Kick-off: servo motor for the packaging-machine contract

We supply motors to a large builder of packaging machines, who reopens the price every year. They want a flange-mounted AC servo motor for feed and indexing axes, without a gearbox or brake. Volume is 50,000 a year. Factory cost must start at 60 euros or less and leave us something to give away later.

Ratings: 750 W, 2.39 N m continuous at 3000 rpm and 7.2 N m for three seconds. Their drive runs from 220 V and gives 3.5 A continuous and 12 A peak. It needs 2500 lines per turn as differential A, B and Z, plus U, V and W commutation signals, from a 5 V supply.

The machine side is fixed:
- pilot 70 h7, 3 mm high; four M5 bolts on a 90 mm circle, driven from behind the flange
- shaft 19 h6, ending 35 mm from the mounting face, with a 6 mm key and an M5 end thread
- the motor's own leads, ending in keyed plugs at 4.14 mm pitch: four ways for power and earth, fifteen for feedback

Room is a 90 mm square round the axis, widened to 60 mm from the axis on the lead side, and 145 mm behind the mounting face. Loose leads may hang outside it. Moving axes carry the motor, so mass is at most 3.0 kg.

The belt pulls with 390 N, 20 mm in front of the mounting face. Thrust is 150 N either way. Bearings must last 20,000 hours at rated speed.

Duty is continuous in air at 40 °C, on a black aluminium plate 250 mm square and 6 mm thick. Machines are hosed down: IP65, plugs excepted. Insulation follows IEC 60664-1 for 230 V mains. Fitters pull on leads, so a tug must not reach the connections inside, and earth must be the last core to part.

Processes and suppliers are open.

# The design

**Torque inside a 90 mm bolt circle**

The bolts set the cross-section. They stand 31.8 mm from both centre lines, and their heads must pass along the body from behind. A round tube of 80 mm would just clear 8.5 mm heads, but its 2.5 mm wall has no room for an M4 thread to hold the end shields. I choose a cross 80 mm across with arms 52 mm wide. The bolts run down the four reliefs and the shield screws sit in the arms. The bore can then be 75 mm.

The length limit settles the winding. Distributed coils need about 20 mm of overhang at each end; coils wound on single teeth need 6.4 mm. The difference of 27 mm would turn a 128 mm body into 155 mm, over the 145 allowed. So I take twelve teeth, one coil on each, and eight poles.

The stack is 128 sheets of 0.35 mm, 44.8 mm long, and the rotor core is 45 mm. At the magnets' 22.8 mm radius, 2.39 N m is a shear of 2.39 / (2π × 0.0228² × 0.045) = 16 kPa, and the peak is 49 kPa. Both are ordinary for magnets on a rotor's surface. I estimate 0.80 N m/A with 60 turns a tooth, so about 3 A rated and 10 A at the peak. Fifty turns would need 3.6 A, more than the drive gives.

The stator could be twelve segments, wound open and then joined. They would hold more copper, but every motor would carry twelve joints round a 0.5 mm running gap. The cost aim decides for a one-piece ring, wound by needle in place. Its price is a 2 mm lane in each slot for the needle: two coils put 37 mm² of copper in roughly 93 mm² of slot. The wire has to lie in ordered layers.

Iron loss decides the sheet. The field alternates at 200 Hz, and eddy loss grows with thickness squared, so 0.5 mm sheet would double it. The rotor's flux is steady, so 0.5 mm will do there. The rotor is two packs from one die. The second is turned over, which staggers its magnets by 7.5°, half the 15° cogging step of twelve teeth and eight poles.

**Holding a steel stack in a hot aluminium shell**

Mass rules out iron for the body. The housing, shields and cover come to about 0.63 kg in aluminium; in iron they would add a further 1 kg to a motor of 2.7 kg.

A die-cast housing would need draft: 1.5° over 78 mm is 2 mm a side, nearly the whole wall. An extruded profile has none, and saw and boring bar do most of the rest, so that also serves the price. The two shields and the encoder cover have bosses, ribs and wells, so they are die-cast in A380 and turned only at seats and joints.

The stack is 0.1 mm larger than the bore. Warming the housing by 130 °C opens it by 0.22 mm, and the stator drops in. At a frame some 80 °C above the shop, the metals' different expansion takes back 0.066 mm, so I don't trust friction alone. A 3 mm pin stands in a keyway of the stack and can take the whole peak torque, 7.2 N m / 0.037 m = 195 N: about 140 MPa at the edge of its hole, where hot 6061-T6 yields near 250.

**Belt pull, thrust and the two bearings**

The bearing centres lie 11.5 and 85.5 mm behind the mounting face. The belt therefore loads the front one with 390 × 105.5 / 74 = 556 N. With 150 N of thrust and an assumed 80 N of preload, the equivalent load is about 770 N. A 6204 (12.7 kN) then lasts about 25,000 hours at 3000 rpm. The slimmer 6004 on the same 20 mm shaft would reach about 10,000, so it loses.

A stamped retainer clamps the 6204's outer ring, so this end fixes the shaft. The rear 6202 slides in its seat, pushed forward by a wave washer. It sits inside the ring of the connection board, which saves length. Forward thrust goes through the shaft's collar. Rearward thrust relies on the inner ring's press fit: 0.01 mm gives about 21 MPa, or 2 kN of grip, and about 400 N at the loose end of the tolerance.

The shaft is 42CrMo4, hardened for the seal lip and ground. The belt bends it with 12.3 N m at the front bearing, only 16 MPa, or some 50 at the undercut's notch, against about 400 in fatigue; the customer's 19 mm end sets its size.

**Position, leads and water**

An optical disc of 40 mm would carry 2500 lines at 0.05 mm pitch, and would need centring and cleanliness to match. A magnet on the shaft's end, facing a sensor chip on the axis, asks for less. The magnet stops 2.5 mm short of the sensor board, which leaves room for the chip. A second board above it drives the differential lines.

Upright connectors about 25 mm tall would stand 65 mm from the axis. I lay the leads along the body instead, under two low moulded boxes that reach 52.3 mm at most. A flanged ferrule crimped on each jacket is trapped between the box's front wall and two ribs, so a tug ends there. Inside, the earth core has 7 mm of slack against 4 mm in the phases.

Three O-rings, squeezed from 1 to 0.78 mm, seal the body joints. A lip seal closes the shaft, and each box has a gasket and a bush. The shield and cover screws all stand outside the O-rings.

The bought parts include bearings, seals, magnets, wire, pins, plugs and screws.

**Order of building, and repair**

1. The stator is insulated, wound, wedged, soldered to its connection board and varnished, then goes into the warm housing from the front.
2. The finished rotor is pressed into the front shield's bearing, and the two enter the housing together. Four M4 screws hold them; their heads sink 1 mm below the mounting face.
3. The phase cores drop through a slot and lie in open forks, soldered from the rear while that end is still open.
4. The rear shield, hub and encoder follow. A window in the upper board lets needles set the zero.
5. The feedback plugs pass through the cover and latch in, with a service loop that lets the cover stand off. The cover, encoder box, shaft seal, key and rating plate come last.

A feedback lead can be changed by unplugging it. A power lead means taking off the rear shield and unsoldering, which I accept for the price.

**Check against the brief**

- 2.39 N m at 3000 rpm, 7.2 N m peak, 3.5 and 12 A: about 3 and 10 A estimated, with 146 V of back-EMF at 3000 rpm under the drive's 220 V; the voltage at the peak is still to be worked out; to be tested.
- 2500 lines with commutation signals on 5 V: to be set in the sensor chip, which is still to be chosen; to be tested.
- Machine interface and plugs: met, with a pilot 70 h7 by 3 mm, 6.3 mm holes on 90 mm, a shaft 19 h6 by 35 mm with 6 mm key and M5 thread, and plugs of four and fifteen ways at 4.14 mm.
- Room: met, with 80.4 mm across the flange, 52.3 mm to the top of the boxes and 128 mm behind the face, against 90, 60 and 145.
- Mass of 3.0 kg: 2.7 kg estimated; to be weighed.
- Bearing life: about 25,000 hours by load; not shown for the grease, whose life near 100 °C must be worked out and tested.
- Thrust of 150 N: met forwards, at 230 N with preload against the 3 kN or so that a 6204 stands. Rearward it hangs on the press fit, whose loose end is to be tested.
- Continuous duty at 40 °C: to be tested, and the closest call. I estimate 96 W of loss, the frame at 99 °C, the encoder boards at 102 °C and the class F winding at 120 °C. The nitrile seals are good for 100 °C and the board sockets for 105 °C. With 1 and 3 °C to spare on an estimate, neither is safe yet: unless the test finds more, they must change to fluororubber and to hotter-rated sockets. The shaft seal's lip rubs at 3.1 m/s and runs hotter than the frame, so nitrile would pass its 100 °C there. This seal is therefore fluororubber, which costs more but is good for 200 °C: 200 - 99 leaves the lip 101 °C for its own heat. There is no thermal sensor, so the drive must guard against overload.
- IP65: to be tested; the plugs are open, as allowed. The power box's four screw holes run through the housing outside the gasket, and only thread locker seals them.
- Insulation: outside the paper-lined slots, the layout keeps 2.5 mm, through air and along surfaces, from bare live parts and the winding to earthed metal; the front winding clears the retainer by 2.8 mm. At 250 V and pollution degree 2 the standard asks 2.5 mm along surfaces, and through air 1.5 mm in overvoltage category II but 3 mm in III; the buyer must say which, and III needs wider gaps. High-voltage test to follow.
- Lead pull and earth last: slack and ferrules are provided; to be tested.
- 60 euros: not costed; quotes for 50,000 a year must settle it before release. The one-piece stator, the extruded housing and the soldered power lead serve it.

design.py (build123d, millimetres) builds the pieces and their assembly, and ends with product, the parts list, where each made piece names the folder of its shop programs. Its other words: bodies: what moves as one, the first standing still; joins: how the copies of a body hold; joints: a tree, each at 0 in the pose drawn; flexible: thin and springy; cables: drawn only; order: each copy with the way it comes from, and how far; show: about six seconds of the product at work; stands: false if it is held, hung or bolted down; mounted: what a wall, door or bench holds; in_place: wound, tied or threaded where it sits; carries: the load of its use; yearly: how many are made in a year; spec: the ratings, loads, sizes and flows of such a product; drives: what moves each axis; tools: tool points with their payload. Part 1 of 2:

FILE: design.py
"""AC servo motor: 80 mm flange, 750 W, 220 V, 2.39 N m at 3000 rpm, 12 teeth, 8 poles, 2500-line encoder."""

import math

from build123d import *


# Pieces are drawn as seen from the rear: x right, y up, z along the shaft.
# Sizes named Z_... are distances behind the mounting face.

# Body
BODY, ARM, RELIEF_R, EDGE_R = 80, 52, 6, 2.5
FLANGE, FLANGE_T, FLANGE_R, NECK = 80.4, 8, 8, 2
HOUSING_L, REAR_T, COVER_L = 78, 6, 34
Z_HOUSING = FLANGE_T + NECK
Z_REAR = Z_HOUSING + HOUSING_L
Z_COVER = Z_REAR + REAR_T
AXIS_HEIGHT = FLANGE / 2
STOCK, DRAFT, CORE_DRAFT, MOULD_DRAFT = 0.5, 1.5, 3, 1
LEAD_IN = 0.3
TIE_AT, TIE_HOLE, TIE_L = (35.5, 22), 4.5, 16
TIE_DEPTH = 13.5

# Mounting face, IEC 60072 style: bolt circle 90, pilot 70 h7
BOLT_CIRCLE, BOLT_HOLE, PILOT_D, PILOT_H = 90, 6.3, 70, 3
NOTCH_W, NOTCH_DEPTH = 9, 5
POCKET_IN, POCKET_OUT, POCKET_DEPTH, POCKET_RIB, POCKET_R = 20.5, 30.5, 2.5, 4.5, 0.8
RECESS_D, RECESS_DEPTH = 35, 1
NECK_CORE_AT, NECK_CORE_D, CAST_R = (35.3, -21.3), 5.6, 0.6

# Housing
GROOVE_W, GROOVE_FIRST, GROOVE_PITCH, GROOVE_DEPTHS = 2, 11.5, 3.3, (1, 1.5, 2)
FLUTE_X, FLUTE_W, FLUTE_DEPTH = 34.5, 4, 0.5
BORE, SHOULDER_BORE, EXTRUDED_BORE = 75, 74, 73
SPIGOT_L, SPIGOT_PLAY, SPIGOT_BORE = 4, 0.04, 68  # turned to H7/f7
CORD, GLAND_W, GLAND_DEPTH, GLAND_LAND = 1, 1.3, 0.78, 0.9  # O-ring grooves
RAMP_L, RAMP_ANGLE = 1, 20  # lead-in for the O-rings, ISO 3601-2
WIRE_SLOT, Z_WIRE_SLOT, SPIGOT_NOTCH = (11, 4.5), 82.5, (14, 1.2)
EARTH_X, Z_EARTH = 2.5, 76.8
DOWEL_AT, DOWEL_D, DOWEL_L, DOWEL_HOLE, DOWEL_DEPTH = (23, 37), 2, 12, 2.1, 3.5  # clocks rear shield and cover
STATOR_PIN_D, STATOR_PIN_L, Z_STATOR_PIN, STATOR_PIN_TIP = 3, 6, 66.5, 36.3  # keys the stator to the housing
STATOR_PIN_HOLE = 2.98  # H7: the m6 pin stays tight in the hot housing

# Bearings: ISO 15 sizes (bore, outside, width, inner ring's shoulder)
FRONT_BEARING, REAR_BEARING = (20, 47, 14, 28.6), (15, 35, 11, 21.4)
Z_FRONT_BEARING, Z_REAR_BEARING, RACE_DEPTH, RACE_PLAY = 4.5, 80, 0.8, 0.04
FRONT_BOSS_D, Z_FRONT_FLOOR = 54, 3
FRONT_RELIEF_D, FRONT_RELIEF, WEB_BORE = 41, 0.3, 27
RETAINER_BORE, RETAINER_T, RETAINER_EAR, RETAINER_NIP = 41.4, 2.5, 11.5, 0.2  # the outer ring stands proud of the boss by the nip, the narrowest of ISO 492 too
RETAINER_CIRCLE, RETAINER_ANGLES, RETAINER_HOLE, RETAINER_SINK = 55, (45, 165, 285), 3.4, 6.72  # for ISO 10642 M3
RETAINER_SCREW_L, RETAINER_THREAD_L, RETAINER_BOSS_D = 8, 6.5, 6.5
SEAL_D, SEAL_FIT, SEAL_W, Z_SEAL, SEAL_LIP_D = 30, 0.1, 4, -0.5, 23  # steel-cased lip seal, its depth
REAR_BOSS_D, Z_REAR_BOSS, REAR_SEAT_PLAY = 41, 79.5, 0.02
WAVE_GAP, WAVE_OUT, WAVE_IN, WAVE_T, WAVE_SQUEEZE = 1.5, 34.4, 28.4, 0.4, 0.3
REAR_RELIEF_D, REAR_WALL, HUB_BORE, RIB_W = 27, 3, 17, 2.5
Z_FRONT_SHOULDER = Z_FRONT_BEARING + FRONT_BEARING[2]
Z_FRONT_BOSS = Z_FRONT_SHOULDER - RETAINER_NIP
Z_WAVE = Z_REAR_BEARING + REAR_BEARING[2]

# Encoder cover
COVER, COVER_ARM, COVER_DRAFT, COVER_EDGE_R = 79, 51.5, 1, 1.2
HEAD_RELIEF_W, HEAD_RELIEF_DEPTH = 8.2, 4.3
COVER_SEAT, COVER_SEAT_L, COVER_WALL = 72, 4, 2.5
PLATFORM_H = 3.5
COVER_SCREW_AT, COVER_HOLE, COVER_GRIP, COVER_SCREW_L = (34, -20), 3.4, 11, 16
WELL_D, COLUMN_D = 6.2, 10
COVER_PAD_Y = 38.6
LEAD_SLOT, Z_LEAD_SLOT = (13, 6.6), 117.5  # passes the feedback lead's board plugs
PAD_BOSS_Y, PAD_BOSS_D, PAD_THREAD_L, PAD_DRILL_L = 34, 6, 4.5, 5.2
Z_ENCODER = Z_COVER + PLATFORM_H

# Stator. Bare live parts and the winding keep 2.5 from earthed metal, through air and along surfaces (IEC 60664-1, 230 V)
TEETH, SHEET, SHEETS, Z_STACK_END = 12, 0.35, 128, 75
STATOR_BORE, SHRINK_FIT, TOOTH_W = 47, 0.1, 5.6  # the fit centres the stack and carries its heat; when it slackens hot, the pin holds the torque
KEYWAY_W, KEYWAY_BOTTOM = 3.1, 36.05
INTERLOCK_D, INTERLOCK_ROOM, INTERLOCK_R, INTERLOCK_ANGLES = 1.5, 0.5, 34, (30, 150, 210, 330)
SLOT_MOUTH, SLOT_TIP, SLOT_ROOT, SLOT_BOTTOM, SLOT_R, SLOT_ROOT_R = 2.4, 24.5, 24.8, 34.1, 1, 0.5  # along the slot's middle
PEG_CIRCLE, PEG_ANGLES, PEG_HOLE, PEG_D, PEG_L = 70.4, (0, 180, 270), 1.6, 1.45, 2.5
INSULATOR_D, INSULATOR_BORE, INSULATOR_T, GUARD_H = 72, 47.2, 2.6, 6.8  # the liners stand as far out of the stack as the insulator is thick
INNER_GUARD_H, OUTER_GUARD_D, GUARD_DRAFT, BRIDGE_EDGE = 5, 69.2, 0.5, 0.5
BOARD_REST_W, BOARD_LUG, BOARD_LUG_PLAY = 2, (3, 1.7), 0.4
LINER_T, LINER_PLAY, LINER_STOP = 0.25, 0.1, (33.6, 1.8, 2)  # the stop: from, wide, high
WEDGE_TIP, WEDGE_WING = 33.4, 3.4
# 60 turns of 0.63 wire, 0.68 over the enamel at most, lie in six ordered layers, beside the lane of a 1.8 needle
COIL_IN, COIL_END, NEEDLE_GAP, WIRE_D = 25.6, 3.8, 2, 0.63
PIN_AT, PIN_W, PIN_FIT, PIN_L, PIN_DEPTH, PIN_HOLE, WRAP_D = (24.55, 2.1), 0.64, 0.04, 7, 2.8, 1.1, 1.9  # two coil pins on each tooth
RING_D, RING_BORE, RING_T, RING_NOTCH = 72, 45, 1.6, (13, 32)  # the notch: wide, from
PHASE_PAD_R, PHASE_PAD_ANGLES, PHASE_HOLE = 29.8, (75, 90, 105), 1.4
FORK_D, FORK_H, FORK_SLOT, FORK_FLOOR, FORK_SHANK, FORK_TURN = 2.4, 2.4, 1.2, 0.7, 1.2, 56
STACK = SHEETS * SHEET
Z_STACK = Z_STACK_END - STACK
Z_RING = Z_STACK_END + GUARD_H
LINER_L = STACK + 2 * INSULATOR_T
TOOTH_PITCH = 360 / TEETH

# Rotor
POLES, STAGGER, CORE_D, CORE_BORE = 8, 7.5, 39.6, 22.11
CORE_SHEET, CORE_SHEETS = 0.5, 90
CORE_RIB_W, CORE_RIB_H, TAB_W, TAB_R = 1, 0.7, 2.9, 9.7
MAGNET_T, MAGNET_L, MAGNET_CROWN_R, MAGNET_GAP, TAPE_T = 3, 22.2, 10, 1.1, 0.2  # shorter than a pack, so no plate presses on it
BALANCE_D, BALANCE_BORE, BALANCE_T, BALANCE_CIRCLE, BALANCE_HOLE = 44, 22, 3, 35, 3
PACK = CORE_SHEETS * CORE_SHEET / 2
Z_CORE = Z_STACK_END - 2 * PACK
CROWN_CENTRE = CORE_D / 2 + MAGNET_T - MAGNET_CROWN_R

# Shaft: end 19 h6 with a DIN 6885 key seat and a DIN 332 tapped centre
SHAFT_D, SHAFT_OUT, SHAFT_END_L, SHAFT_CHAMFER = 19, 35, 30, 0.5
KEY_W, KEY_L, KEY_SEAT = 6, 25, 3.5
END_THREAD, END_SINK = 5, 6.2
END_THREAD_L, END_DRILL, END_DRILL_L = 12, 4.2, 16
BEARING_FIT, COLLAR_D, CORE_SEAT_D, REAR_SHOULDER_D, NECK_D = 0.01, 26, 22.06, 18.5, 10  # bearing seats k5; the core's seat keeps the brass plates tight when hot
TAB_GROOVE_W, TAB_GROOVE_R = 3, 9.5
STUB_D, STUB_PLAY, STUB_L, STUB_FLAT, STUB_FLAT_L = 6, 0.02, 9, 2.5, 5.5
KEY_FIT, UNDERCUT_W, UNDERCUT_DEPTH, CENTRE_D = 0.02, 0.8, 0.25, 2.5
Z_CORE_SEAT, Z_CORE_SEAT_END = Z_CORE - BALANCE_T, Z_STACK_END + BALANCE_T + 0.8

# Encoder
HUB_D, HUB_L, Z_HUB, HUB_SCREW_AT, HUB_SCREW_L = 15, 14, 93.5, 6, 4
DISC_D, DISC_T, DISC_PLAY = 8, 2.5, 0.05
BASE_D, BASE_T, BASE_RIM_H, BASE_RIM_T, BASE_H = 50, 2.5, 7, 1.8, 12.5
BASE_SCREW_X, BASE_HOLE, BASE_NOTCH, BASE_SCREW_L = 21.6, 3.2, 7, 8
BASE_THREAD_L, SCREW_BOSS_D, SCREW_BOSS_L = 7, 7.5, 10.5
CENTRING_AT, CENTRING_D, CENTRING_L, CENTRING_PLAY = (20, -6.5), 3, 2, 0.1
POST_R, POST_ANGLES, POST_D, POST_PILOT, POST_PILOT_L = 20, (30, 150, 270), 5, 1.7, 6
BOARD_D, BOARD_T, BOARD_HOLE, SPACER_D, SPACER_L = 47, 1.2, 2.4, 4, 3
HEADER_X, HEADER_PINS, HEADER_PITCH, HEADER_PIN, HEADER_HOLE = 15.5, 5, 2, 0.5, 0.8
SOCKET_L, SOCKET_H, SOCKET_PITCH, SOCKET_Y, SOCKET_WALL, SOCKET_DEPTH = 5.35, 4.7, 1, 18, 0.5, 4.1  # Molex Pico-Clasp
BOARD_SOCKET, COMMUTATION_SOCKET = dict(ways=8, x=-5), dict(ways=6, x=6)  # 5 V with A, B, Z, and U, V, W
PLUG_BODY_H, PLUG_GRIP_L, PLUG_PLAY, LATCH_W, LATCH_T, LATCH_BARB, LATCH_AT = 2.4, 2, 0.06, 2.4, 0.4, 0.4, 2.1
NEEDLE_PADS, NEEDLE_PITCH, NEEDLE_Y, NEEDLE_WINDOW, BOARD_SCREW_L = 7, 3, -12, 2.4, 13
Z_SENSOR_BOARD = Z_ENCODER + BASE_H
Z_DRIVER_BOARD = Z_SENSOR_BOARD + BOARD_T + SPACER_L

# Outlet boxes; they are drawn with z up and the lead leaving toward -y
BOX_H, BOX_CHAMFER, BOX_R, BOX_GRIP, BOX_NOTCH, BOX_SCREW_L = 11.1, 5, 1, 5.3, 5.4, 10
BOX_WALL, BOX_HOLE, BOX_FOOT, BOX_LAND, BOX_BOSS, MOULD_R = 1.8, 2.8, 4.6, 6.8, 7.8, 0.5
GASKET_T, GASKET_SET, GASKET_PLAY, GASKET_WEB, GASKET_END = 1.5, 1.2, 0.2, 4.9, 2.5
GROMMET_WALL, GROMMET_LIP, GROMMET_L, GROMMET_SQUEEZE = 0.5, 0.4, 3.2, 0.4
LEAD_H, COLLAR_L, COLLAR_T = 4.2, 1, 0.9
BUSH_WALL, BUSH_SQUEEZE, BUSH_BITE, BUSH_GRIP = 1.15, 0.3, 0.2, BOX_WALL + 0.2
FERRULE_L, FERRULE_T, FERRULE_BITE = 4.8, 0.6, 0.4
ANCHOR_LAP, ANCHOR_T, ANCHOR_TOP, ANCHOR_PLAY, ANCHOR_RIB = 2.2, 0.8, 8.8, 0.35, 1.1  # the ferrule's flange, and the ribs behind it
POWER_BOX = dict(w=27.4, l=31, front=57, seat=BODY / 2, screw_x=11, screw_ys=(7, 23.5), lead=6.5, rear_chamfer=0)
ENCODER_BOX = dict(w=23, l=19, front=108, seat=COVER_PAD_Y, screw_x=8.8, screw_ys=(10,), lead=5, rear_chamfer=3.5)
CORE_WIRE_D, EIGHT_CORES_D, SIX_CORES_D = 1.6, 2, 1.8  # a power core, and bundles of 0.6 feedback cores
LUG_T, LUG_D, LUG_REACH, LUG_BARREL, LUG_RISE = 0.6, 5.6, 3.6, (2.8, 3.5), 10
EARTH_HOLE, LOCK_D, LOCK_T = 3.2, 6, 0.4  # DIN 6797 A

# Plugs, Mini Universal MATE-N-LOK pattern, and the rating plate
PLUG_PITCH, PLUG_REAR_L, PLUG_NOSE_L, PLUG_WALL = 4.14, 12, 11.7, 0.75
POWER_PLUG_AT, ENCODER_PLUG_AT = (50, 100), (70, 112)  # on the floor
LABEL, LABEL_T = (44, 18), 0.1

ON_FOOT, HANGING = (Align.CENTER, Align.CENTER, Align.MIN), (Align.CENTER, Align.CENTER, Align.MAX)


def tan(angle):
    return math.tan(math.radians(angle))


def polar(radius, angle):
    return radius * math.cos(math.radians(angle)), radius * math.sin(math.radians(angle))


def pinwheel(at):
    """A point and its three copies, a quarter turn apart."""
    x, y = at
    return [(x, y), (-y, x), (-x, -y), (y, -x)]


def half_section(points):
    """The face that a piece is revolved from: (radius, z), or (radius, z, corner radius)."""
    with BuildSketch(Plane.XZ) as section:
        Polygon(*[p[:2] for p in points], align=None)
        for r, z, corner in (p for p in points if len(p) == 3):
            fillet(section.vertices().sort_by_distance((r, z, 0))[0], corner)
    return section.sketch


def cross(across, arm, z):
    """The outline of the body: a square whose corners are relieved for the mounting bolts."""
    with BuildSketch(Plane.XY.offset(z)) as outline:
        Rectangle(across, arm)
        Rectangle(arm, across)
        corners = outline.vertices().group_by(lambda v: round(math.hypot(v.X, v.Y), 3))
        fillet(corners[1], EDGE_R)
        fillet([v for v in outline.vertices() if abs(abs(v.X) - arm / 2) + abs(abs(v.Y) - arm / 2) < 1e-6], RELIEF_R)
    return outline.sketch


def spigot(d, root, way, length):
    """The (radius, z) run of a spigot with its O-ring groove and lead-in, from the root to the tip."""
    r = (d - SPIGOT_PLAY) / 2
    run = [(r, 0), (r, GLAND_LAND), (d / 2 - GLAND_DEPTH, GLAND_LAND), (d / 2 - GLAND_DEPTH, GLAND_LAND + GLAND_W),
           (r, GLAND_LAND + GLAND_W), (r, length - LEAD_IN), (r - LEAD_IN, length)]
    return [(radius, root + way * z) for radius, z in run]


RAMP = RAMP_L * tan(RAMP_ANGLE)
RETAINER_SCREWS = [polar(RETAINER_CIRCLE / 2, angle) for angle in RETAINER_ANGLES]


def spigot_root(casting, z):
    """The circle in which a cast spigot meets the joint face at z."""
    return casting.edges().filter_by_position(Axis.Z, z - 0.01, z + 0.01).sort_by(SortBy.LENGTH)[-1]


def front_shield_casting():
    """As it leaves the die, with stock on the faces that are turned; the die parts at the back of the plate."""
    inner, outer = tan(CORE_DRAFT), tan(DRAFT)
    face, tip = -PILOT_H, Z_HOUSING + SPIGOT_L + STOCK
    boss, seat, ring = Z_FRONT_BOSS + STOCK, FRONT_BEARING[1] / 2 - STOCK, SPIGOT_BORE / 2
    with BuildPart() as casting:
        with BuildSketch(Plane.XY.offset(FLANGE_T)):
            RectangleRounded(FLANGE, FLANGE, FLANGE_R)
        extrude(amount=-(FLANGE_T + STOCK), taper=DRAFT)
        extrude(cross(BODY, ARM, FLANGE_T), amount=NECK + STOCK, taper=DRAFT)
        plate_back = casting.faces().filter_by(Plane.XY).sort_by(Axis.Z)[1]
        fillet(plate_back.inner_wires()[0].edges(), CAST_R)
        revolve(half_section([(0, face), (PILOT_D / 2 + STOCK, face), (PILOT_D / 2 + STOCK + PILOT_H * outer, -STOCK, CAST_R),
                              (PILOT_D / 2 + 2, -STOCK), (BORE / 2 + STOCK + SPIGOT_L * outer, Z_HOUSING), (BORE / 2 + STOCK, tip), (0, tip)]), Axis.Z)
        fillet(spigot_root(casting, Z_HOUSING + STOCK), CAST_R)
        # Room for the end winding, round the bearing boss
        boss_foot = FRONT_BOSS_D / 2 + (boss - Z_FRONT_FLOOR) * outer
        revolve(half_section([(0, Z_FRONT_FLOOR), (ring - (tip - Z_FRONT_FLOOR) * inner, Z_FRONT_FLOOR, 1.5), (ring, tip), (0, tip)]),
                Axis.Z, mode=Mode.SUBTRACT)
        revolve(half_section([(0, Z_FRONT_FLOOR - 1), (boss_foot + 2, Z_FRONT_FLOOR - 1), (boss_foot + 2, Z_FRONT_FLOOR),
                              (boss_foot, Z_FRONT_FLOOR, 1.5), (FRONT_BOSS_D / 2, boss), (0, boss)]), Axis.Z)
        # Three lugs on the boss take the retainer's screws
        with Locations(*[(x, y, boss) for x, y in RETAINER_SCREWS]):
            height = boss - Z_FRONT_FLOOR + 1
            Cone(RETAINER_BOSS_D / 2 + height * outer, RETAINER_BOSS_D / 2, height, align=HANGING)
        # Cored bores: recess, seal seat, web, bearing seat
        web_front, web_rear = Z_SEAL + SEAL_W - STOCK, Z_FRONT_BEARING + STOCK
        revolve(half_section([(0, face), (RECESS_D / 2, face), (RECESS_D / 2 - RECESS_DEPTH / 2, face + RECESS_DEPTH, CAST_R),
                              (SEAL_D / 2 - STOCK, face + RECESS_DEPTH), (SEAL_D / 2 - STOCK - 0.3, web_front, CAST_R),
                              (WEB_BORE / 2 - STOCK, web_front), (WEB_BORE / 2 - STOCK + 0.1, web_rear),
                              (seat - (boss - web_rear) * outer, web_rear, CAST_R), (seat, boss), (0, boss)]), Axis.Z, mode=Mode.SUBTRACT)
        # Four pockets between diagonal ribs
        with BuildSketch(Plane.XY.offset(face)) as pockets:
            Circle(POCKET_OUT)
            Circle(POCKET_IN, mode=Mode.SUBTRACT)
            for turn in (45, -45):
                Rectangle(PILOT_D, POCKET_RIB, rotation=turn, mode=Mode.SUBTRACT)
            fillet(pockets.vertices(), 2 * POCKET_R)
        extrude(amount=POCKET_DEPTH, taper=2 * CORE_DRAFT, mode=Mode.SUBTRACT)
        in_pocket = lambda e: POCKET_IN - 0.1 < math.hypot((e @ 0.5).X, (e @ 0.5).Y) < POCKET_OUT + 0.1
        for z in (face, face + POCKET_DEPTH):
            fillet(casting.edges().filter_by(in_pocket).filter_by(lambda e: abs((e @ 0).Z - z) + abs((e @ 1).Z - z) < 1e-4), POCKET_R)
        # Notches for the heads of the four front screws
        with BuildSketch(Plane.XY.offset(NOTCH_DEPTH)):
            with PolarLocations(0, 4):
                with Locations((TIE_AT[0] + NOTCH_W / 2, TIE_AT[1])):
                    SlotCenterToCenter(NOTCH_W, NOTCH_W - 0.2)
        notches = extrude(amount=-(NOTCH_DEPTH + STOCK), taper=-CORE_DRAFT, mode=Mode.PRIVATE)
        add(notches.fillet(CAST_R, notches.edges().group_by(Axis.Z)[-1]), mode=Mode.SUBTRACT)
        # The bolt holes are cored, and so are the four corners of the neck that take no screw
        with Locations((0, 0, FLANGE_T)), PolarLocations(BOLT_CIRCLE / 2, 4, 45):
            Cone(BOLT_HOLE / 2 - STOCK - FLANGE_T * outer, BOLT_HOLE / 2 - STOCK, FLANGE_T + STOCK, align=HANGING, mode=Mode.SUBTRACT)
        with Locations(*[(x, y, Z_FRONT_FLOOR) for x, y in pinwheel(NECK_CORE_AT)]):
            depth = Z_HOUSING + STOCK - Z_FRONT_FLOOR
            Cone(NECK_CORE_D / 2 - depth * inner, NECK_CORE_D / 2, depth, align=ON_FOOT, mode=Mode.SUBTRACT)
    return casting.part


FRONT_BORE = [  # the turned inside of the front shield, from the rear
    (FRONT_BEARING[1] / 2 + LEAD_IN, Z_FRONT_BOSS), (FRONT_BEARING[1] / 2, Z_FRONT_BOSS - LEAD_IN),
    (FRONT_BEARING[1] / 2, Z_FRONT_BEARING), (FRONT_RELIEF_D / 2, Z_FRONT_BEARING), (FRONT_RELIEF_D / 2, Z_FRONT_BEARING - FRONT_RELIEF),
    (WEB_BORE / 2, Z_FRONT_BEARING - FRONT_RELIEF), (WEB_BORE / 2, Z_SEAL + SEAL_W), (SEAL_D / 2, Z_SEAL + SEAL_W),
    (SEAL_D / 2, RECESS_DEPTH - PILOT_H + LEAD_IN), (SEAL_D / 2 + LEAD_IN, RECESS_DEPTH - PILOT_H)]


def make_front_shield():
    with BuildPart() as shield:
        add(front_shield_casting())
        # Mounting face and pilot
        revolve(half_section([(BODY, 0), (PILOT_D / 2, 0), (PILOT_D / 2, 0.5 - PILOT_H), (PILOT_D / 2 - 0.5, -PILOT_H), (BODY, -PILOT_H)]),
                Axis.Z, mode=Mode.SUBTRACT)
        # Joint face and spigot
        tip = Z_HOUSING + SPIGOT_L
        revolve(half_section([(BODY, Z_HOUSING), *spigot(BORE, Z_HOUSING, 1, SPIGOT_L), (SPIGOT_BORE / 2 - 1, tip),
                              (SPIGOT_BORE / 2 - 1, tip + 1), (BODY, tip + 1)]), Axis.Z, mode=Mode.SUBTRACT)
        # End of the boss, bearing seat and seal seat
        with Locations((0, 0, Z_FRONT_BOSS)):
            Cylinder(SPIGOT_BORE / 2, 2 * STOCK, align=ON_FOOT, mode=Mode.SUBTRACT)
        revolve(half_section([(0, Z_FRONT_BOSS), *FRONT_BORE, (0, RECESS_DEPTH - PILOT_H)]), Axis.Z, mode=Mode.SUBTRACT)
        with Locations(*[(x, y, Z_FRONT_BOSS) for x, y in RETAINER_SCREWS]):
            Hole(3 / 2, RETAINER_THREAD_L)
            Hole(2.5 / 2, RETAINER_THREAD_L + 1.5)
        with PolarLocations(BOLT_CIRCLE / 2, 4, 45):
            Hole(BOLT_HOLE / 2)
        with Locations(*pinwheel(TIE_AT)):
            Hole(TIE_HOLE / 2)
    return shield.part


def make_bearing_retainer():
    """Clamps the front bearing's outer ring against its shoulder; its ears face the gaps between the coils."""
    with BuildPart() as retainer:
        with BuildSketch() as plate:
            Circle(FRONT_BOSS_D / 2)
            with Locations(*RETAINER_SCREWS):
                Circle(RETAINER_EAR / 2)
            fillet(plate.vertices().filter_by(lambda v: abs(math.hypot(v.X, v.Y) - FRONT_BOSS_D / 2) < 0.01 and abs(v.Y) > 0.01), RETAINER_T)
            Circle(RETAINER_BORE / 2, mode=Mode.SUBTRACT)
        extrude(amount=RETAINER_T)
        with Locations(*[(x, y, RETAINER_T) for x, y in RETAINER_SCREWS]):
            CounterSinkHole(RETAINER_HOLE / 2, RETAINER_SINK / 2, counter_sink_angle=90)
    return retainer.part


def housing_section():
    """The extruded profile, without its bore."""
    with BuildSketch() as section:
        add(cross(BODY, ARM, 0))
        for k, depth in enumerate(GROOVE_DEPTHS):
            with GridLocations(BODY, 2 * (GROOVE_FIRST + k * GROOVE_PITCH), 2, 2):
                RectangleRounded(2 * depth, GROOVE_W, 0.5, mode=Mode.SUBTRACT)
        with PolarLocations(0, 4):
            with Locations((FLUTE_X, ARM / 2)):
                RectangleRounded(FLUTE_W, 2 * FLUTE_DEPTH, 0.4, mode=Mode.SUBTRACT)
    return section.sketch


def box_screws(box):
    """Where the screws of an outlet box stand: (x, distance behind the mounting face)."""
    return [(side * box["screw_x"], box["front"] + y) for y in box["screw_ys"] for side in (-1, 1)]


HOUSING_BORE = [  # stator seat and front spigot seat in one, the stator's shoulder, the rear spigot seat
    (BORE / 2 + RAMP, 0), (BORE / 2, RAMP_L), (BORE / 2, Z_STACK_END - Z_HOUSING), (SHOULDER_BORE / 2, Z_STACK_END - Z_HOUSING),
    (SHOULDER_BORE / 2, HOUSING_L - SPIGOT_L - 0.2), (BORE / 2, HOUSING_L - SPIGOT_L - 0.2), (BORE / 2, HOUSING_L - RAMP_L), (BORE / 2 + RAMP, HOUSING_L)]


def make_housing():
    with BuildPart() as housing:
        extrude(housing_section(), amount=HOUSING_L)
        revolve(half_section([(0, 0), *HOUSING_BORE, (0, HOUSING_L)]), Axis.Z, mode=Mode.SUBTRACT)
        for end in (0, HOUSING_L):
            with Locations(*[(x, y, end) for x, y in pinwheel(TIE_AT)]):
                Hole(4 / 2, TIE_DEPTH)
                Hole(3.3 / 2, TIE_DEPTH + 2.5)
        with Locations((*DOWEL_AT, HOUSING_L)):
            Hole(DOWEL_HOLE / 2, DOWEL_DEPTH)
        # On top: tapped holes for the power box and the earth lug, the seat of the stator's pin, and the slot for the phases
        with BuildSketch(Plane.XZ.offset(-BODY / 2)):
            with Locations(*[(x, z - Z_HOUSING) for x, z in box_screws(POWER_BOX)]):
                Circle(2.5 / 2)
            with Locations((EARTH_X, Z_EARTH - Z_HOUSING)):
                Circle(3 / 2)
            with Locations((0, Z_STATOR_PIN - Z_HOUSING)):
                Circle(STATOR_PIN_HOLE / 2)
            with Locations((0, Z_WIRE_SLOT - Z_HOUSING)):
                SlotOverall(*WIRE_SLOT)
        extrude(amount=8, mode=Mode.SUBTRACT)
    return housing.part


REAR_SEAT_R = (REAR_BEARING[1] + REAR_SEAT_PLAY) / 2
REAR_FLOOR = REAR_T + PLATFORM_H - REAR_WALL
REAR_BORE = [  # the turned inside of the rear shield, from the front
    (REAR_SEAT_R + LEAD_IN, Z_REAR_BOSS - Z_REAR), (REAR_SEAT_R, Z_REAR_BOSS - Z_REAR + LEAD_IN), (REAR_SEAT_R, Z_WAVE + WAVE_GAP - Z_REAR),
    (REAR_RELIEF_D / 2, Z_WAVE + WAVE_GAP - Z_REAR), (REAR_RELIEF_D / 2, REAR_FLOOR), (HUB_BORE / 2, REAR_FLOOR), (HUB_BORE / 2, REAR_T + PLATFORM_H)]
CENTRING = [CENTRING_AT, (-CENTRING_AT[0], CENTRING_AT[1])]  # both on one side of the screws, so the encoder goes on one way


def rear_shield_casting():
    """As it leaves the die; the die parts at the front of the plate."""
    inner, outer = tan(CORE_DRAFT), tan(DRAFT)
    tip, boss, top, ring = -SPIGOT_L - STOCK, Z_REAR_BOSS - Z_REAR, REAR_T + PLATFORM_H + STOCK, SPIGOT_BORE / 2
    with BuildPart() as casting:
        extrude(cross(BODY, ARM, -STOCK), amount=REAR_T + 2 * STOCK, taper=DRAFT)
        revolve(half_section([(0, tip), (BORE / 2 + STOCK, tip), (BORE / 2 + STOCK + SPIGOT_L * outer, -STOCK),
                              (BORE / 2 + STOCK, REAR_T + STOCK),
                              (COVER_SEAT / 2 + STOCK + PLATFORM_H * outer, REAR_T + STOCK, CAST_R), (COVER_SEAT / 2 + STOCK, top), (0, top)]), Axis.Z)
        fillet(spigot_root(casting, -STOCK), CAST_R)
        # Room for the phase wires, round the bearing boss
        revolve(half_section([(0, tip), (ring, tip), (ring - (REAR_FLOOR - 4 - tip) * inner, REAR_FLOOR - 4, 3), (ring - 3, REAR_FLOOR, 1.5), (0, REAR_FLOOR)]),
                Axis.Z, mode=Mode.SUBTRACT)
        # A notch in the spigot lets them in
        with BuildSketch(Plane.XY.offset(SPIGOT_NOTCH[1] - SPIGOT_L)):
            with Locations((0, BORE / 2)):
                Rectangle(SPIGOT_NOTCH[0], BORE - SPIGOT_BORE + 2)
        notch = extrude(amount=-(SPIGOT_NOTCH[1] + 2 * STOCK), taper=-CORE_DRAFT, mode=Mode.PRIVATE)
        add(notch.fillet(CAST_R, notch.edges().group_by(Axis.Z)[-1].filter_by(Axis.Y)), mode=Mode.SUBTRACT)
        boss_foot = REAR_BOSS_D / 2 + (REAR_FLOOR - boss) * outer
        revolve(half_section([(0, boss), (REAR_BOSS_D / 2, boss), (boss_foot, REAR_FLOOR, 1.5), (boss_foot + 2, REAR_FLOOR),
                              (boss_foot + 2, REAR_FLOOR + 1), (0, REAR_FLOOR + 1)]), Axis.Z)
        # Ribs, and bosses for the encoder's screws
        with BuildSketch(Plane.XY.offset(REAR_FLOOR + 1)):
            with PolarLocations((REAR_BOSS_D + SPIGOT_BORE) / 4, 4, 45):
                Rectangle((SPIGOT_BORE - REAR_BOSS_D) / 2 + 3, RIB_W + 0.5)
        extrude(amount=-REAR_FLOOR, taper=CORE_DRAFT)
        fillet(casting.edges(Select.NEW), CAST_R)
        with Locations((0, 0, top)), GridLocations(2 * BASE_SCREW_X, 0, 2, 1):
            Cone(SCREW_BOSS_D / 2, SCREW_BOSS_D / 2 + SCREW_BOSS_L * outer, SCREW_BOSS_L, align=HANGING)
        fillet(casting.edges(Select.NEW), CAST_R)
        seat, step, floor = REAR_SEAT_R - STOCK, Z_WAVE + WAVE_GAP - Z_REAR - STOCK, REAR_FLOOR - STOCK
        revolve(half_section([(0, boss), (seat, boss), (seat - (step - boss) * outer, step, CAST_R), (REAR_RELIEF_D / 2 - STOCK, step),
                              (REAR_RELIEF_D / 2 - STOCK - 0.2, floor, CAST_R), (HUB_BORE / 2 - STOCK, floor),
                              (HUB_BORE / 2 - STOCK - 0.3, top), (0, top)]), Axis.Z, mode=Mode.SUBTRACT)
    return casting.part


def make_rear_shield():
    top, boss = REAR_T + PLATFORM_H, Z_REAR_BOSS - Z_REAR
    with BuildPart() as shield:
        add(rear_shield_casting())
        # Front joint face and spigot
        revolve(half_section([(BODY, 0), *spigot(BORE, 0, -1, SPIGOT_L), (SPIGOT_BORE / 2 - 1, -SPIGOT_L),
                              (SPIGOT_BORE / 2 - 1, -SPIGOT_L - 1), (BODY, -SPIGOT_L - 1)]), Axis.Z, mode=Mode.SUBTRACT)
        # Bearing seat
        revolve(half_section([(0, boss), *REAR_BORE, (0, top)]), Axis.Z, mode=Mode.SUBTRACT)
        # Rear joint face, the cover's spigot and the encoder's platform
        revolve(half_section([(BODY, REAR_T), *spigot(COVER_SEAT, REAR_T, 1, PLATFORM_H), (0, top), (0, top + 1), (BODY, top + 1)]),
                Axis.Z, mode=Mode.SUBTRACT)
        with Locations(*pinwheel(TIE_AT)):
            Hole(TIE_HOLE / 2)
        with Locations(*pinwheel(COVER_SCREW_AT)):
            Hole(3 / 2)
        with Locations(DOWEL_AT):
            Hole(DOWEL_D / 2)
        with Locations((0, 0, top)), GridLocations(2 * BASE_SCREW_X, 0, 2, 1):
            Hole(3 / 2, BASE_THREAD_L)
            Hole(2.5 / 2, BASE_THREAD_L + 1.5)
        with Locations(*[(x, y, top) for x, y in CENTRING]):
            Hole(CENTRING_D / 2, CENTRING_L)
    return shield.part


WELLS = pinwheel(COVER_SCREW_AT) + pinwheel((COVER_SCREW_AT[0], -COVER_SCREW_AT[1]))


def cover_skin():
    """The solid outside of the cover. Four wells take the screws, and four core out the other corners."""
    with BuildPart() as skin:
        extrude(cross(COVER, COVER_ARM, -STOCK), amount=COVER_L + STOCK, taper=COVER_DRAFT)
        fillet(skin.edges().group_by(Axis.Z)[-1], COVER_EDGE_R)
        with Locations(*[(x, y, COVER_GRIP) for x, y in WELLS]):
            Cone(WELL_D / 2, WELL_D / 2 + (COVER_L - COVER_GRIP) * tan(COVER_DRAFT), COVER_L - COVER_GRIP, align=ON_FOOT, mode=Mode.SUBTRACT)
    return skin.part


def cover_room():
    """The inside of the cover, less the columns that keep a wall round the wells and under the box's screws."""
    mouth, ceiling = COVER_SEAT / 2 - STOCK, COVER_L - COVER_WALL
    with BuildPart() as room:
        revolve(half_section([(0, -STOCK), (mouth, -STOCK), (mouth - ceiling * tan(DRAFT), ceiling, 1.5), (0, ceiling)]), Axis.Z)
        with Locations(*[(x, y, COVER_GRIP - COVER_WALL) for x, y in WELLS]):
            Cone(COLUMN_D / 2, COLUMN_D / 2 + COVER_L * tan(DRAFT), COVER_L, align=ON_FOOT, mode=Mode.SUBTRACT)
        with Locations(*[(x, PAD_BOSS_Y, z - Z_COVER - PAD_BOSS_D / 2) for x, z in box_screws(ENCODER_BOX)]):
            Cone(PAD_BOSS_D / 2, PAD_BOSS_D / 2 + COVER_L * tan(DRAFT), COVER_L, align=ON_FOOT, mode=Mode.SUBTRACT)
    return room.part


def cover_casting():
    """As it leaves the die; the die parts at the rim."""
    with BuildPart() as casting:
        add(cover_skin())
        add(cover_room(), mode=Mode.SUBTRACT)
        # Reliefs over the heads of the rear shield's screws
        with BuildSketch(Plane.XY.offset(-STOCK)):
            with PolarLocations(0, 4):
                with Locations((TIE_AT[0] + HEAD_RELIEF_W / 2, TIE_AT[1] + HEAD_RELIEF_W / 2)):
                    RectangleRounded(2 * HEAD_RELIEF_W, 2 * HEAD_RELIEF_W, HEAD_RELIEF_W / 2)
        extrude(amount=HEAD_RELIEF_DEPTH + STOCK, taper=CORE_DRAFT, mode=Mode.SUBTRACT)
    return casting.part


COVER_PAD_Z = ENCODER_BOX["front"] - Z_COVER - 0.5


def make_encoder_cover():
    with BuildPart() as cover:
        add(cover_casting())
        revolve(half_section([(0, -1), (BODY, -1), (BODY, 0), (COVER_SEAT / 2 + RAMP, 0), (COVER_SEAT / 2, RAMP_L),
                              (COVER_SEAT / 2, COVER_SEAT_L), (0, COVER_SEAT_L)]), Axis.Z, mode=Mode.SUBTRACT)
        with Locations(*pinwheel(COVER_SCREW_AT)):
            Hole(COVER_HOLE / 2)
        with Locations(DOWEL_AT):
            Hole(DOWEL_HOLE / 2, DOWEL_DEPTH)
        # On top: a flat for the encoder box, its blind tapped holes and the slot for the lead
        with Locations((0, COVER_PAD_Y, COVER_PAD_Z)):
            Box(COVER, 2, COVER_L, align=(Align.CENTER, Align.MIN, Align.MIN), mode=Mode.SUBTRACT)
        with Locations(Plane.XZ.offset(-COVER_PAD_Y)), Locations(*[(x, z - Z_COVER) for x, z in box_screws(ENCODER_BOX)]):
            Hole(2.5 / 2, PAD_THREAD_L)
            Hole(2.05 / 2, PAD_DRILL_L)
        with BuildSketch(Plane.XZ.offset(-COVER_PAD_Y)):
            with Locations((0, Z_LEAD_SLOT - Z_COVER)):
                SlotOverall(*LEAD_SLOT, rotation=90)
        extrude(amount=8, mode=Mode.SUBTRACT)
    return cover.part


def stepped(steps):
    """The (radius, z) run of a shaft from (diameter, from, to, chamfer at the start, chamfer at the end)."""
    run = []
    for d, start, end, first, last in steps:
        run += [(d / 2 - first, start), (d / 2, start + first)] if first else [(d / 2, start)]
        run += [(d / 2, end - last), (d / 2 - last, end)] if last else [(d / 2, end)]
    return [p for p, before in zip(run, [(0, 0), *run]) if math.dist(p, before) > 0.01]


Z_SHAFT_END = Z_HUB + STUB_L
SHAFT_STEPS = [
    (SHAFT_D, -SHAFT_OUT, SHAFT_END_L - SHAFT_OUT, SHAFT_CHAMFER, 0),
    (FRONT_BEARING[0] + BEARING_FIT, SHAFT_END_L - SHAFT_OUT, Z_FRONT_SHOULDER, SHAFT_CHAMFER, 0),
    (COLLAR_D, Z_FRONT_SHOULDER, Z_CORE_SEAT, LEAD_IN, LEAD_IN),
    (CORE_SEAT_D, Z_CORE_SEAT, Z_CORE_SEAT_END, 0, SHAFT_CHAMFER),
    (REAR_SHOULDER_D, Z_CORE_SEAT_END, Z_REAR_BEARING, 0, 0),
    (REAR_BEARING[0] + BEARING_FIT, Z_REAR_BEARING, Z_WAVE + SHAFT_CHAMFER, 0, SHAFT_CHAMFER),
    (NECK_D, Z_WAVE + SHAFT_CHAMFER, Z_HUB, 0, 0),
    (STUB_D - STUB_PLAY, Z_HUB, Z_SHAFT_END, 0, LEAD_IN)]
UNDERCUTS = [  # run-outs for the grinding wheel: (diameter of the seat, from)
    (FRONT_BEARING[0], Z_FRONT_SHOULDER - UNDERCUT_W), (CORE_SEAT_D, Z_CORE_SEAT), (REAR_BEARING[0], Z_REAR_BEARING), (STUB_D, Z_HUB)]


def make_shaft():
    with BuildPart() as shaft:
        revolve(half_section([(0, -SHAFT_OUT), *stepped(SHAFT_STEPS), (CENTRE_D / 2, Z_SHAFT_END), (0, Z_SHAFT_END - CENTRE_D / 2 / tan(30))]), Axis.Z)
        for d, z in UNDERCUTS:
            r = d / 2 - UNDERCUT_DEPTH
            revolve(half_section([(r, z), (r + 1, z), (r + 1, z + UNDERCUT_W), (r, z + UNDERCUT_W)]), Axis.Z, mode=Mode.SUBTRACT)
        with Locations(Plane.XY.offset(-SHAFT_OUT).reverse()):
            CounterSinkHole(END_THREAD / 2, END_SINK / 2, END_THREAD_L, 90)
            Hole(END_DRILL / 2, END_DRILL_L)
        # Key seat, open at the end
        with BuildSketch(Plane.XZ.offset(KEY_SEAT - SHAFT_D / 2)):
            with Locations((0, -SHAFT_OUT)):
                SlotOverall(2 * KEY_L, KEY_W - KEY_FIT, rotation=90)
        extrude(amount=-KEY_W, mode=Mode.SUBTRACT)
        # Groove for the tabs of the rotor laminations
        with BuildSketch(Plane.XZ.offset(-TAB_GROOVE_R)):
            with Locations((0, Z_REAR_BEARING)):
                SlotCenterToCenter(2 * (Z_REAR_BEARING - Z_CORE + CORE_SHEET), TAB_GROOVE_W, rotation=90)
        extrude(amount=-TAB_GROOVE_W, mode=Mode.SUBTRACT)
        # Flat for the hub's set screw
        with Locations((0, STUB_FLAT, Z_SHAFT_END)):
            Box(STUB_D, STUB_D, STUB_FLAT_L, align=(Align.CENTER, Align.MIN, Align.MAX), mode=Mode.SUBTRACT)
    return shaft.part


def make_key():
    with BuildPart() as key:
        with BuildSketch(Plane.XZ):
            SlotOverall(2 * KEY_L, KEY_W, rotation=90)
            split(bisect_by=Plane.XZ, keep=Keep.BOTTOM)
        extrude(amount=-KEY_W)
        chamfer(key.edges().group_by(Axis.Y)[-1], 0.25)
    return key.part


def slot_half_width(along):
    """Half the room between two parallel-sided teeth, so far out along the slot's middle."""
    return along * tan(TOOTH_PITCH / 2) - TOOTH_W / 2 / math.cos(math.radians(TOOTH_PITCH / 2))


SLOT = [(SLOT_TIP, SLOT_MOUTH / 2), (SLOT_ROOT, slot_half_width(SLOT_ROOT)), (SLOT_BOTTOM, slot_half_width(SLOT_BOTTOM))]


def stator_slot():
    """The slot on +x, with its mouth run on into the bore."""
    side = [(STATOR_BORE / 2 - 1, SLOT_MOUTH / 2), *SLOT]
    with BuildSketch() as slot:
        Polygon(*[(x, -y) for x, y in side], *side[::-1], align=None)
        fillet(slot.vertices().group_by(Axis.X)[-1], SLOT_R)
        fillet(slot.vertices().group_by(Axis.X)[2], SLOT_ROOT_R)
    return slot.sketch


def stator_outline(outside, bore):
    """Yoke and teeth; a tooth lies on each axis."""
    slot = stator_slot()
    with BuildSketch() as outline:
        Circle(outside / 2)
        Circle(bore / 2, mode=Mode.SUBTRACT)
        with PolarLocations(0, TEETH, TOOTH_PITCH / 2):
            add(slot, mode=Mode.SUBTRACT)
    return outline.sketch


def interlock(places, sheet):
    """Half-sheared dimples: the die presses each sheet's pegs into the pits of the one before, and gives out whole packs."""
    with BuildPart() as pegs:
        with Locations(*places):
            Cylinder(INTERLOCK_D / 2, sheet / 2, align=HANGING)
    return pegs.part, pegs.part.moved(Pos(0, 0, sheet))


PEGS = [polar(PEG_CIRCLE / 2, angle) for angle in PEG_ANGLES]
STATOR_INTERLOCKS = [polar(INTERLOCK_R, angle) for angle in INTERLOCK_ANGLES]
PINS = [(PIN_AT[0], side * PIN_AT[1]) for side in (-1, 1)]


def stator_keyway():
    """Lies behind the top tooth, where the yoke is deepest."""
    with BuildSketch() as keyway:
        with Locations((0, KEYWAY_BOTTOM)):
            RectangleRounded(KEYWAY_W, KEYWAY_W, 0.3, align=(Align.CENTER, Align.MIN))
    return keyway.sketch


def make_stator_lamination():
    pegs, pits = interlock(STATOR_INTERLOCKS, SHEET)
    with BuildPart() as lamination:
        extrude(stator_outline(BORE + SHRINK_FIT, STATOR_BORE), amount=SHEET)
        extrude(stator_keyway(), amount=SHEET, mode=Mode.SUBTRACT)
        with Locations(*PEGS):
            Hole(PEG_HOLE / 2)
        add(pegs)
        add(pits, mode=Mode.SUBTRACT)
    return lamination.part


def make_end_insulator():
    """Lies on the end of the stack; its guards keep the coils from the bore and from the housing, and carry pins and board."""
    rise, lean = GUARD_H - INSULATOR_T, (GUARD_H - INSULATOR_T) * tan(GUARD_DRAFT)
    outline = stator_outline(INSULATOR_D, INSULATOR_BORE)
    with BuildPart() as insulator:
        extrude(outline, amount=INSULATOR_T)
        # The edges that the wire bends over are eased
        with BuildSketch(Plane.YZ.offset(COIL_IN)):
            with Locations((-TOOTH_W / 2, INSULATOR_T), (TOOTH_W / 2, INSULATOR_T)):
                RegularPolygon(BRIDGE_EDGE, 4)
        edges = extrude(amount=WEDGE_TIP - COIL_IN, mode=Mode.PRIVATE)
        with PolarLocations(0, TEETH):
            add(edges, mode=Mode.SUBTRACT)
        # Outer guard, with a stop over the end of each liner and three lugs that clock the board
        revolve(half_section([(OUTER_GUARD_D / 2, INSULATOR_T), (INSULATOR_D / 2, INSULATOR_T), (INSULATOR_D / 2 - lean, GUARD_H),
                              (OUTER_GUARD_D / 2 + lean, GUARD_H)]), Axis.Z)
        with Locations((0, 0, INSULATOR_T)), PolarLocations(LINER_STOP[0], TEETH, TOOTH_PITCH / 2):
            Box(OUTER_GUARD_D / 2 + 0.5 - LINER_STOP[0], *LINER_STOP[1:], align=(Align.MIN, Align.CENTER, Align.MIN))
            Box(SLOT_BOTTOM - LINER_STOP[0], LINER_STOP[1], LINER_PLAY, align=(Align.MIN, Align.CENTER, Align.MIN), mode=Mode.SUBTRACT)
        with BuildSketch(Plane.XY.offset(GUARD_H)):
            with Locations(*[Rot(0, 0, angle) * Pos((OUTER_GUARD_D + INSULATOR_D) / 4, 0) for angle in PEG_ANGLES]):
                Rectangle((INSULATOR_D - OUTER_GUARD_D) / 2 - 0.2, BOARD_LUG[0])
        extrude(amount=BOARD_LUG[1], taper=3)
        # Inner guards on the tooth tips: each holds two pins, and a rest for the board between them
        with BuildSketch(Plane.XY.offset(INSULATOR_T)):
            add(outline)
            RegularPolygon(COIL_IN, TEETH, major_radius=False, rotation=TOOTH_PITCH / 2, mode=Mode.INTERSECT)
        extrude(amount=INNER_GUARD_H - INSULATOR_T)
        with BuildSketch(Plane.XY.offset(INNER_GUARD_H)):
            with PolarLocations((INSULATOR_BORE / 2 + COIL_IN) / 2, TEETH):
                Rectangle(COIL_IN - INSULATOR_BORE / 2 - 0.2, BOARD_REST_W)
        extrude(amount=GUARD_H - INNER_GUARD_H, taper=3)
        with PolarLocations(0, TEETH), Locations(*[(x, y, INNER_GUARD_H) for x, y in PINS]):
            Box(PIN_W - PIN_FIT, PIN_W - PIN_FIT, PIN_DEPTH, align=HANGING, mode=Mode.SUBTRACT)
        # Toward the stack: pegs, and room for the end sheet's interlocks
        with Locations(*PEGS):
            Cone(PEG_D / 2 - PEG_L * tan(2), PEG_D / 2, PEG_L, align=HANGING)
        with Locations(*STATOR_INTERLOCKS):
            Cylinder(INTERLOCK_D / 2 + 0.25, INTERLOCK_ROOM, align=ON_FOOT, mode=Mode.SUBTRACT)
    return insulator.part


LIP_SLOPE = (SLOT_ROOT - SLOT_TIP) / (SLOT[1][1] - SLOT[0][1])


def lip(across, layers):
    """A point so far off the slot's middle, on so many layers of paper behind a tooth tip."""
    return SLOT_TIP + (across - SLOT_MOUTH / 2) * LIP_SLOPE + layers * LINER_T * math.hypot(1, LIP_SLOPE), across


# The outer face of each paper, from one edge to its middle: (x, y), and at a fold also its radius on that face
LINER_FOLDS = [lip(SLOT_MOUTH / 2, 0), (*SLOT[1], SLOT_ROOT_R), (*SLOT[2], SLOT_R)]
WEDGE_FOLDS = [lip(WEDGE_WING, 2), (*lip(NEEDLE_GAP / 2, 2), LINER_T), (WEDGE_TIP, NEEDLE_GAP / 2, 3 * LINER_T)]


def folded_paper(folds):
    points = [(x, -y) for x, y, *_ in folds] + [(x, y) for x, y, *_ in folds[::-1]]
    radii = [fold[2] for fold in folds[1:] + folds[:0:-1]]
    with BuildPart() as paper:
        with BuildSketch():
            with BuildLine():
                FilletPolyline(*points, radius=radii)
                offset(amount=LINER_T, side=Side.LEFT)
            make_face()
        extrude(amount=LINER_L, dir=(0, 0, 1))
    return paper.part


def make_slot_liner():
    """Lines the slot's bottom and flanks, and turns in behind the tooth tips."""
    return folded_paper(LINER_FOLDS)


def make_slot_wedge():
    """Fills the needle's lane between two phases; its wings lap the liner's lips and shut the slot's mouth."""
    return folded_paper(WEDGE_FOLDS)

def make_coil():
    """The winding round the tooth on +x, with each end wrapped on its pin."""
    # Its 60 turns are drawn as one solid
    half, flank = TOOTH_PITCH / 2, TOOTH_W / 2 + LINER_T
    beside = lambda x, y: (Rot(0, 0, half) * Pos(x, -y)).position
    front, back = beside(*lip(0, 2)), beside(SLOT_BOTTOM - LINER_T, 0)
    on_flank = lambda a, b: a + (b - a) * (flank - a.Y) / (b.Y - a.Y)
    root, corner = on_flank(front, beside(*lip(1, 2))), on_flank(back, beside(SLOT_BOTTOM - LINER_T, 1))
    side = [(COIL_IN, flank), *[(p.X, p.Y) for p in (root, front, back, corner)]]
    with BuildPart() as coil:
        for along in (SLOT_ROOT, OUTER_GUARD_D / 2):
            with BuildSketch(Plane.YZ.offset(along)):
                build = along * tan(half) - NEEDLE_GAP / 2 / math.cos(math.radians(half)) - flank
                RectangleRounded(2 * (flank + build), LINER_L + 2 * COIL_END, build + 0.4)
        loft()
        # It fills the slot from the wedge's wing to the liner's back
        with BuildSketch():
            Polygon(*[(x, -y) for x, y in side], *side[::-1], align=None)
        extrude(amount=LINER_L, both=True, mode=Mode.INTERSECT)
        with BuildSketch():
            Rectangle(BORE, 2 * flank)
            with Locations((corner.X, flank), (corner.X, -flank)):
                RegularPolygon(SLOT_R, 4)
        extrude(amount=LINER_L / 2, both=True, mode=Mode.SUBTRACT)
        with Locations(*[(x, y, STACK / 2 + INNER_GUARD_H) for x, y in PINS]):
            Cylinder(WRAP_D / 2, 2 * WIRE_D, align=ON_FOOT)
            with Locations((0, 0, WIRE_D)):
                Cylinder(WIRE_D / 2, WRAP_D, rotation=(0, 90, 0), align=ON_FOOT)
            Box(PIN_W, PIN_W, 2 * WIRE_D, align=ON_FOOT, mode=Mode.SUBTRACT)
    return coil.part


def make_coil_pin():
    with BuildPart() as pin:
        Box(PIN_W, PIN_W, PIN_L, align=ON_FOOT)
        chamfer(pin.edges().filter_by(Plane.XY), 0.2)
    return pin.part


PHASE_PADS = [polar(PHASE_PAD_R, angle) for angle in PHASE_PAD_ANGLES]


def make_connection_board():
    with BuildPart() as board:
        with BuildSketch():
            Circle(RING_D / 2)
            Circle(RING_BORE / 2, mode=Mode.SUBTRACT)
            # Notches for the phase wires and for the insulator's lugs
            with Locations((0, RING_NOTCH[1])):
                RectangleRounded(RING_NOTCH[0], RING_NOTCH[0], 1, align=(Align.CENTER, Align.MIN), mode=Mode.SUBTRACT)
            with Locations(*[Rot(0, 0, angle) * Pos((OUTER_GUARD_D - BOARD_LUG_PLAY) / 2, 0) for angle in PEG_ANGLES]):
                RectangleRounded(BOARD_LUG[0], BOARD_LUG[0] + BOARD_LUG_PLAY, 0.5, align=(Align.MIN, Align.CENTER), mode=Mode.SUBTRACT)
            with PolarLocations(0, TEETH), Locations(*PINS):
                Circle(PIN_HOLE / 2, mode=Mode.SUBTRACT)
            with Locations(*PHASE_PADS):
                Circle(PHASE_HOLE / 2, mode=Mode.SUBTRACT)
        extrude(amount=RING_T)
    return board.part


def make_phase_terminal():
    """A phase core lies straight in its fork, and is soldered from the motor's open end."""
    with BuildPart() as terminal:
        Cylinder(FORK_D / 2, FORK_H, align=ON_FOOT)
        Cylinder(FORK_SHANK / 2, RING_T, align=HANGING)
        with Locations((0, 0, FORK_FLOOR)):
            Box(FORK_SLOT, 2 * FORK_D, FORK_H, align=ON_FOOT, mode=Mode.SUBTRACT)
    return terminal.part


POLE_AT = 90 + STAGGER / 2
ROTOR_INTERLOCKS = pinwheel((BALANCE_CIRCLE / 2, 0))  # the end sheet's pegs stand in the balance plate's holes


def make_rotor_lamination():
    """Its tab points along -y from the top of the bore and lies half the stagger off a pole, so a pack turned over is staggered."""
    pegs, pits = interlock(ROTOR_INTERLOCKS, CORE_SHEET)
    with BuildPart() as lamination:
        with BuildSketch():
            Circle(CORE_D / 2)
            with PolarLocations(CORE_D / 2, POLES, POLE_AT + 180 / POLES):
                RectangleRounded(2 * CORE_RIB_H, CORE_RIB_W, 0.25)
            Circle(CORE_BORE / 2, mode=Mode.SUBTRACT)
            with Locations((0, TAB_R)):
                RectangleRounded(TAB_W, TAB_W, 0.3, align=(Align.CENTER, Align.MIN))
        extrude(amount=CORE_SHEET)
        add(pegs)
        add(pits, mode=Mode.SUBTRACT)
    return lamination.part


def make_rotor_magnet():
    with BuildPart() as magnet:
        with BuildSketch():
            with Locations((CROWN_CENTRE, 0)):
                Circle(MAGNET_CROWN_R)
            Circle(CORE_D / 2, mode=Mode.SUBTRACT)
            for side in (1, -1):
                with PolarLocations(CORE_D / 2, 1, side * 180 / POLES):
                    with Locations((0, side * (MAGNET_CROWN_R - MAGNET_GAP) / 2)):
                        Rectangle(MAGNET_CROWN_R, MAGNET_CROWN_R, mode=Mode.SUBTRACT)
        extrude(amount=MAGNET_L)
    return magnet.part


def make_magnet_wrap():
    """Glass tape lies on the crowns of one ring of magnets and spans the gaps between them."""
    with BuildPart() as wrap:
        for radius, mode in ((MAGNET_CROWN_R + TAPE_T, Mode.ADD), (MAGNET_CROWN_R, Mode.SUBTRACT)):
            with BuildSketch():
                RegularPolygon(CROWN_CENTRE, POLES)
                offset(amount=radius)
            extrude(amount=PACK, mode=mode)
    return wrap.part


def make_balance_plate():
    with BuildPart() as plate:
        with BuildSketch():
            Circle(BALANCE_D / 2)
        extrude(amount=BALANCE_T)
        with Locations((0, 0, BALANCE_T)):
            CounterSinkHole(BALANCE_BORE / 2, BALANCE_BORE / 2 + LEAD_IN, counter_sink_angle=90)
        with PolarLocations(BALANCE_CIRCLE / 2, POLES):
            Hole(BALANCE_HOLE / 2)
    return plate.part


def inner_ring(bore, outside, width, shoulder):
    with BuildPart() as ring:
        revolve(half_section([(bore / 2, 0), (shoulder / 2, 0), (shoulder / 2, width), (bore / 2, width)]), Axis.Z)
        with Locations((0, 0, width / 2)):
            Torus(shoulder / 2 + width / 4 - RACE_DEPTH, width / 4, mode=Mode.SUBTRACT)
    return ring.part


def outer_ring(bore, outside, width, shoulder):
    """With its seals and its row of balls, which runs in the inner ring's raceway."""
    # The balls are drawn as one ring that stands still with the outer ring
    with BuildPart() as ring:
        revolve(half_section([(shoulder / 2 + 0.2, 0), (outside / 2, 0, LEAD_IN), (outside / 2, width, LEAD_IN), (shoulder / 2 + 0.2, width)]), Axis.Z)
        with Locations((0, 0, width / 2)):
            Torus(shoulder / 2 + width / 4 - RACE_DEPTH, width / 4 - RACE_PLAY)
    return ring.part


def make_front_inner_ring():
    return inner_ring(*FRONT_BEARING)


def make_front_outer_ring():
    return outer_ring(*FRONT_BEARING)


def make_rear_inner_ring():
    return inner_ring(*REAR_BEARING)


def make_rear_outer_ring():
    return outer_ring(*REAR_BEARING)


def dowel(d, length):
    with BuildPart() as pin:
        Cylinder(d / 2, length, align=ON_FOOT)
        chamfer(pin.edges().filter_by(GeomType.CIRCLE), d / 10)
    return pin.part


def make_stator_pin():
    return dowel(STATOR_PIN_D, STATOR_PIN_L)


def make_shield_dowel():
    return dowel(DOWEL_D, DOWEL_L)


def make_wave_washer():
    """Three waves, a little higher than the gap that it sits in."""
    swing = (WAVE_GAP + WAVE_SQUEEZE - WAVE_T) / 2
    with BuildPart() as washer:
        rims = [Edge.make_spline([Vector(*polar(d / 2, a), swing * (1 + math.cos(math.radians(3 * a)))) for a in range(0, 360, 10)], periodic=True)
                for d in (WAVE_IN, WAVE_OUT)]
        add(Solid.extrude(Face.make_surface_from_curves(*rims), (0, 0, WAVE_T)))
    return washer.part


def make_seal_case():
    outer, lip = (SEAL_D + SEAL_FIT) / 2, SEAL_LIP_D / 2
    with BuildPart() as case:
        revolve(half_section([(lip, 0), (outer, 0, 0.4), (outer, SEAL_W), (outer - 0.6, SEAL_W), (outer - 0.6, 0.6), (lip, 0.6)]), Axis.Z)
    return case.part


def make_seal_lip():
    outer, lip, shaft = (SEAL_D + SEAL_FIT) / 2, SEAL_LIP_D / 2, FRONT_BEARING[0] / 2
    with BuildPart() as rubber:
        revolve(half_section([(lip, 0), (lip, 0.6), (outer - 0.6, 0.6), (outer - 0.6, 1.2), (lip + 0.2, 1.2), (lip + 0.2, SEAL_W - 0.4),
                              (shaft + 0.5, SEAL_W - 0.4), (shaft - 0.1, SEAL_W - 1.2), (shaft + 0.7, 1.2), (shaft + 0.5, 0)]), Axis.Z)
    return rubber.part


def o_ring(seat):
    with BuildPart() as ring:
        Torus((seat - GLAND_DEPTH) / 2, CORD / 2)
    return ring.part


def make_body_o_ring():
    return o_ring(BORE)


def make_cover_o_ring():
    return o_ring(COVER_SEAT)


def make_encoder_hub():
    with BuildPart() as hub:
        revolve(half_section([(STUB_D / 2 + LEAD_IN, 0), (HUB_D / 2 - LEAD_IN, 0), (HUB_D / 2, LEAD_IN), (HUB_D / 2, HUB_L - LEAD_IN),
                              (HUB_D / 2 - LEAD_IN, HUB_L), ((DISC_D + DISC_PLAY) / 2, HUB_L), ((DISC_D + DISC_PLAY) / 2, HUB_L - DISC_T),
                              (STUB_D / 2, HUB_L - DISC_T), (STUB_D / 2, LEAD_IN)]), Axis.Z)
        with BuildSketch(Plane.XZ):
            with Locations((0, HUB_SCREW_AT)):
                Circle(3 / 2)
        extrude(amount=-HUB_D, mode=Mode.SUBTRACT)
    return hub.part


def make_encoder_magnet():
    with BuildPart() as magnet:
        Cylinder(DISC_D / 2, DISC_T, align=ON_FOOT)
        chamfer(magnet.edges().filter_by(GeomType.CIRCLE), 0.15)
    return magnet.part


POSTS = [polar(POST_R, angle) for angle in POST_ANGLES]
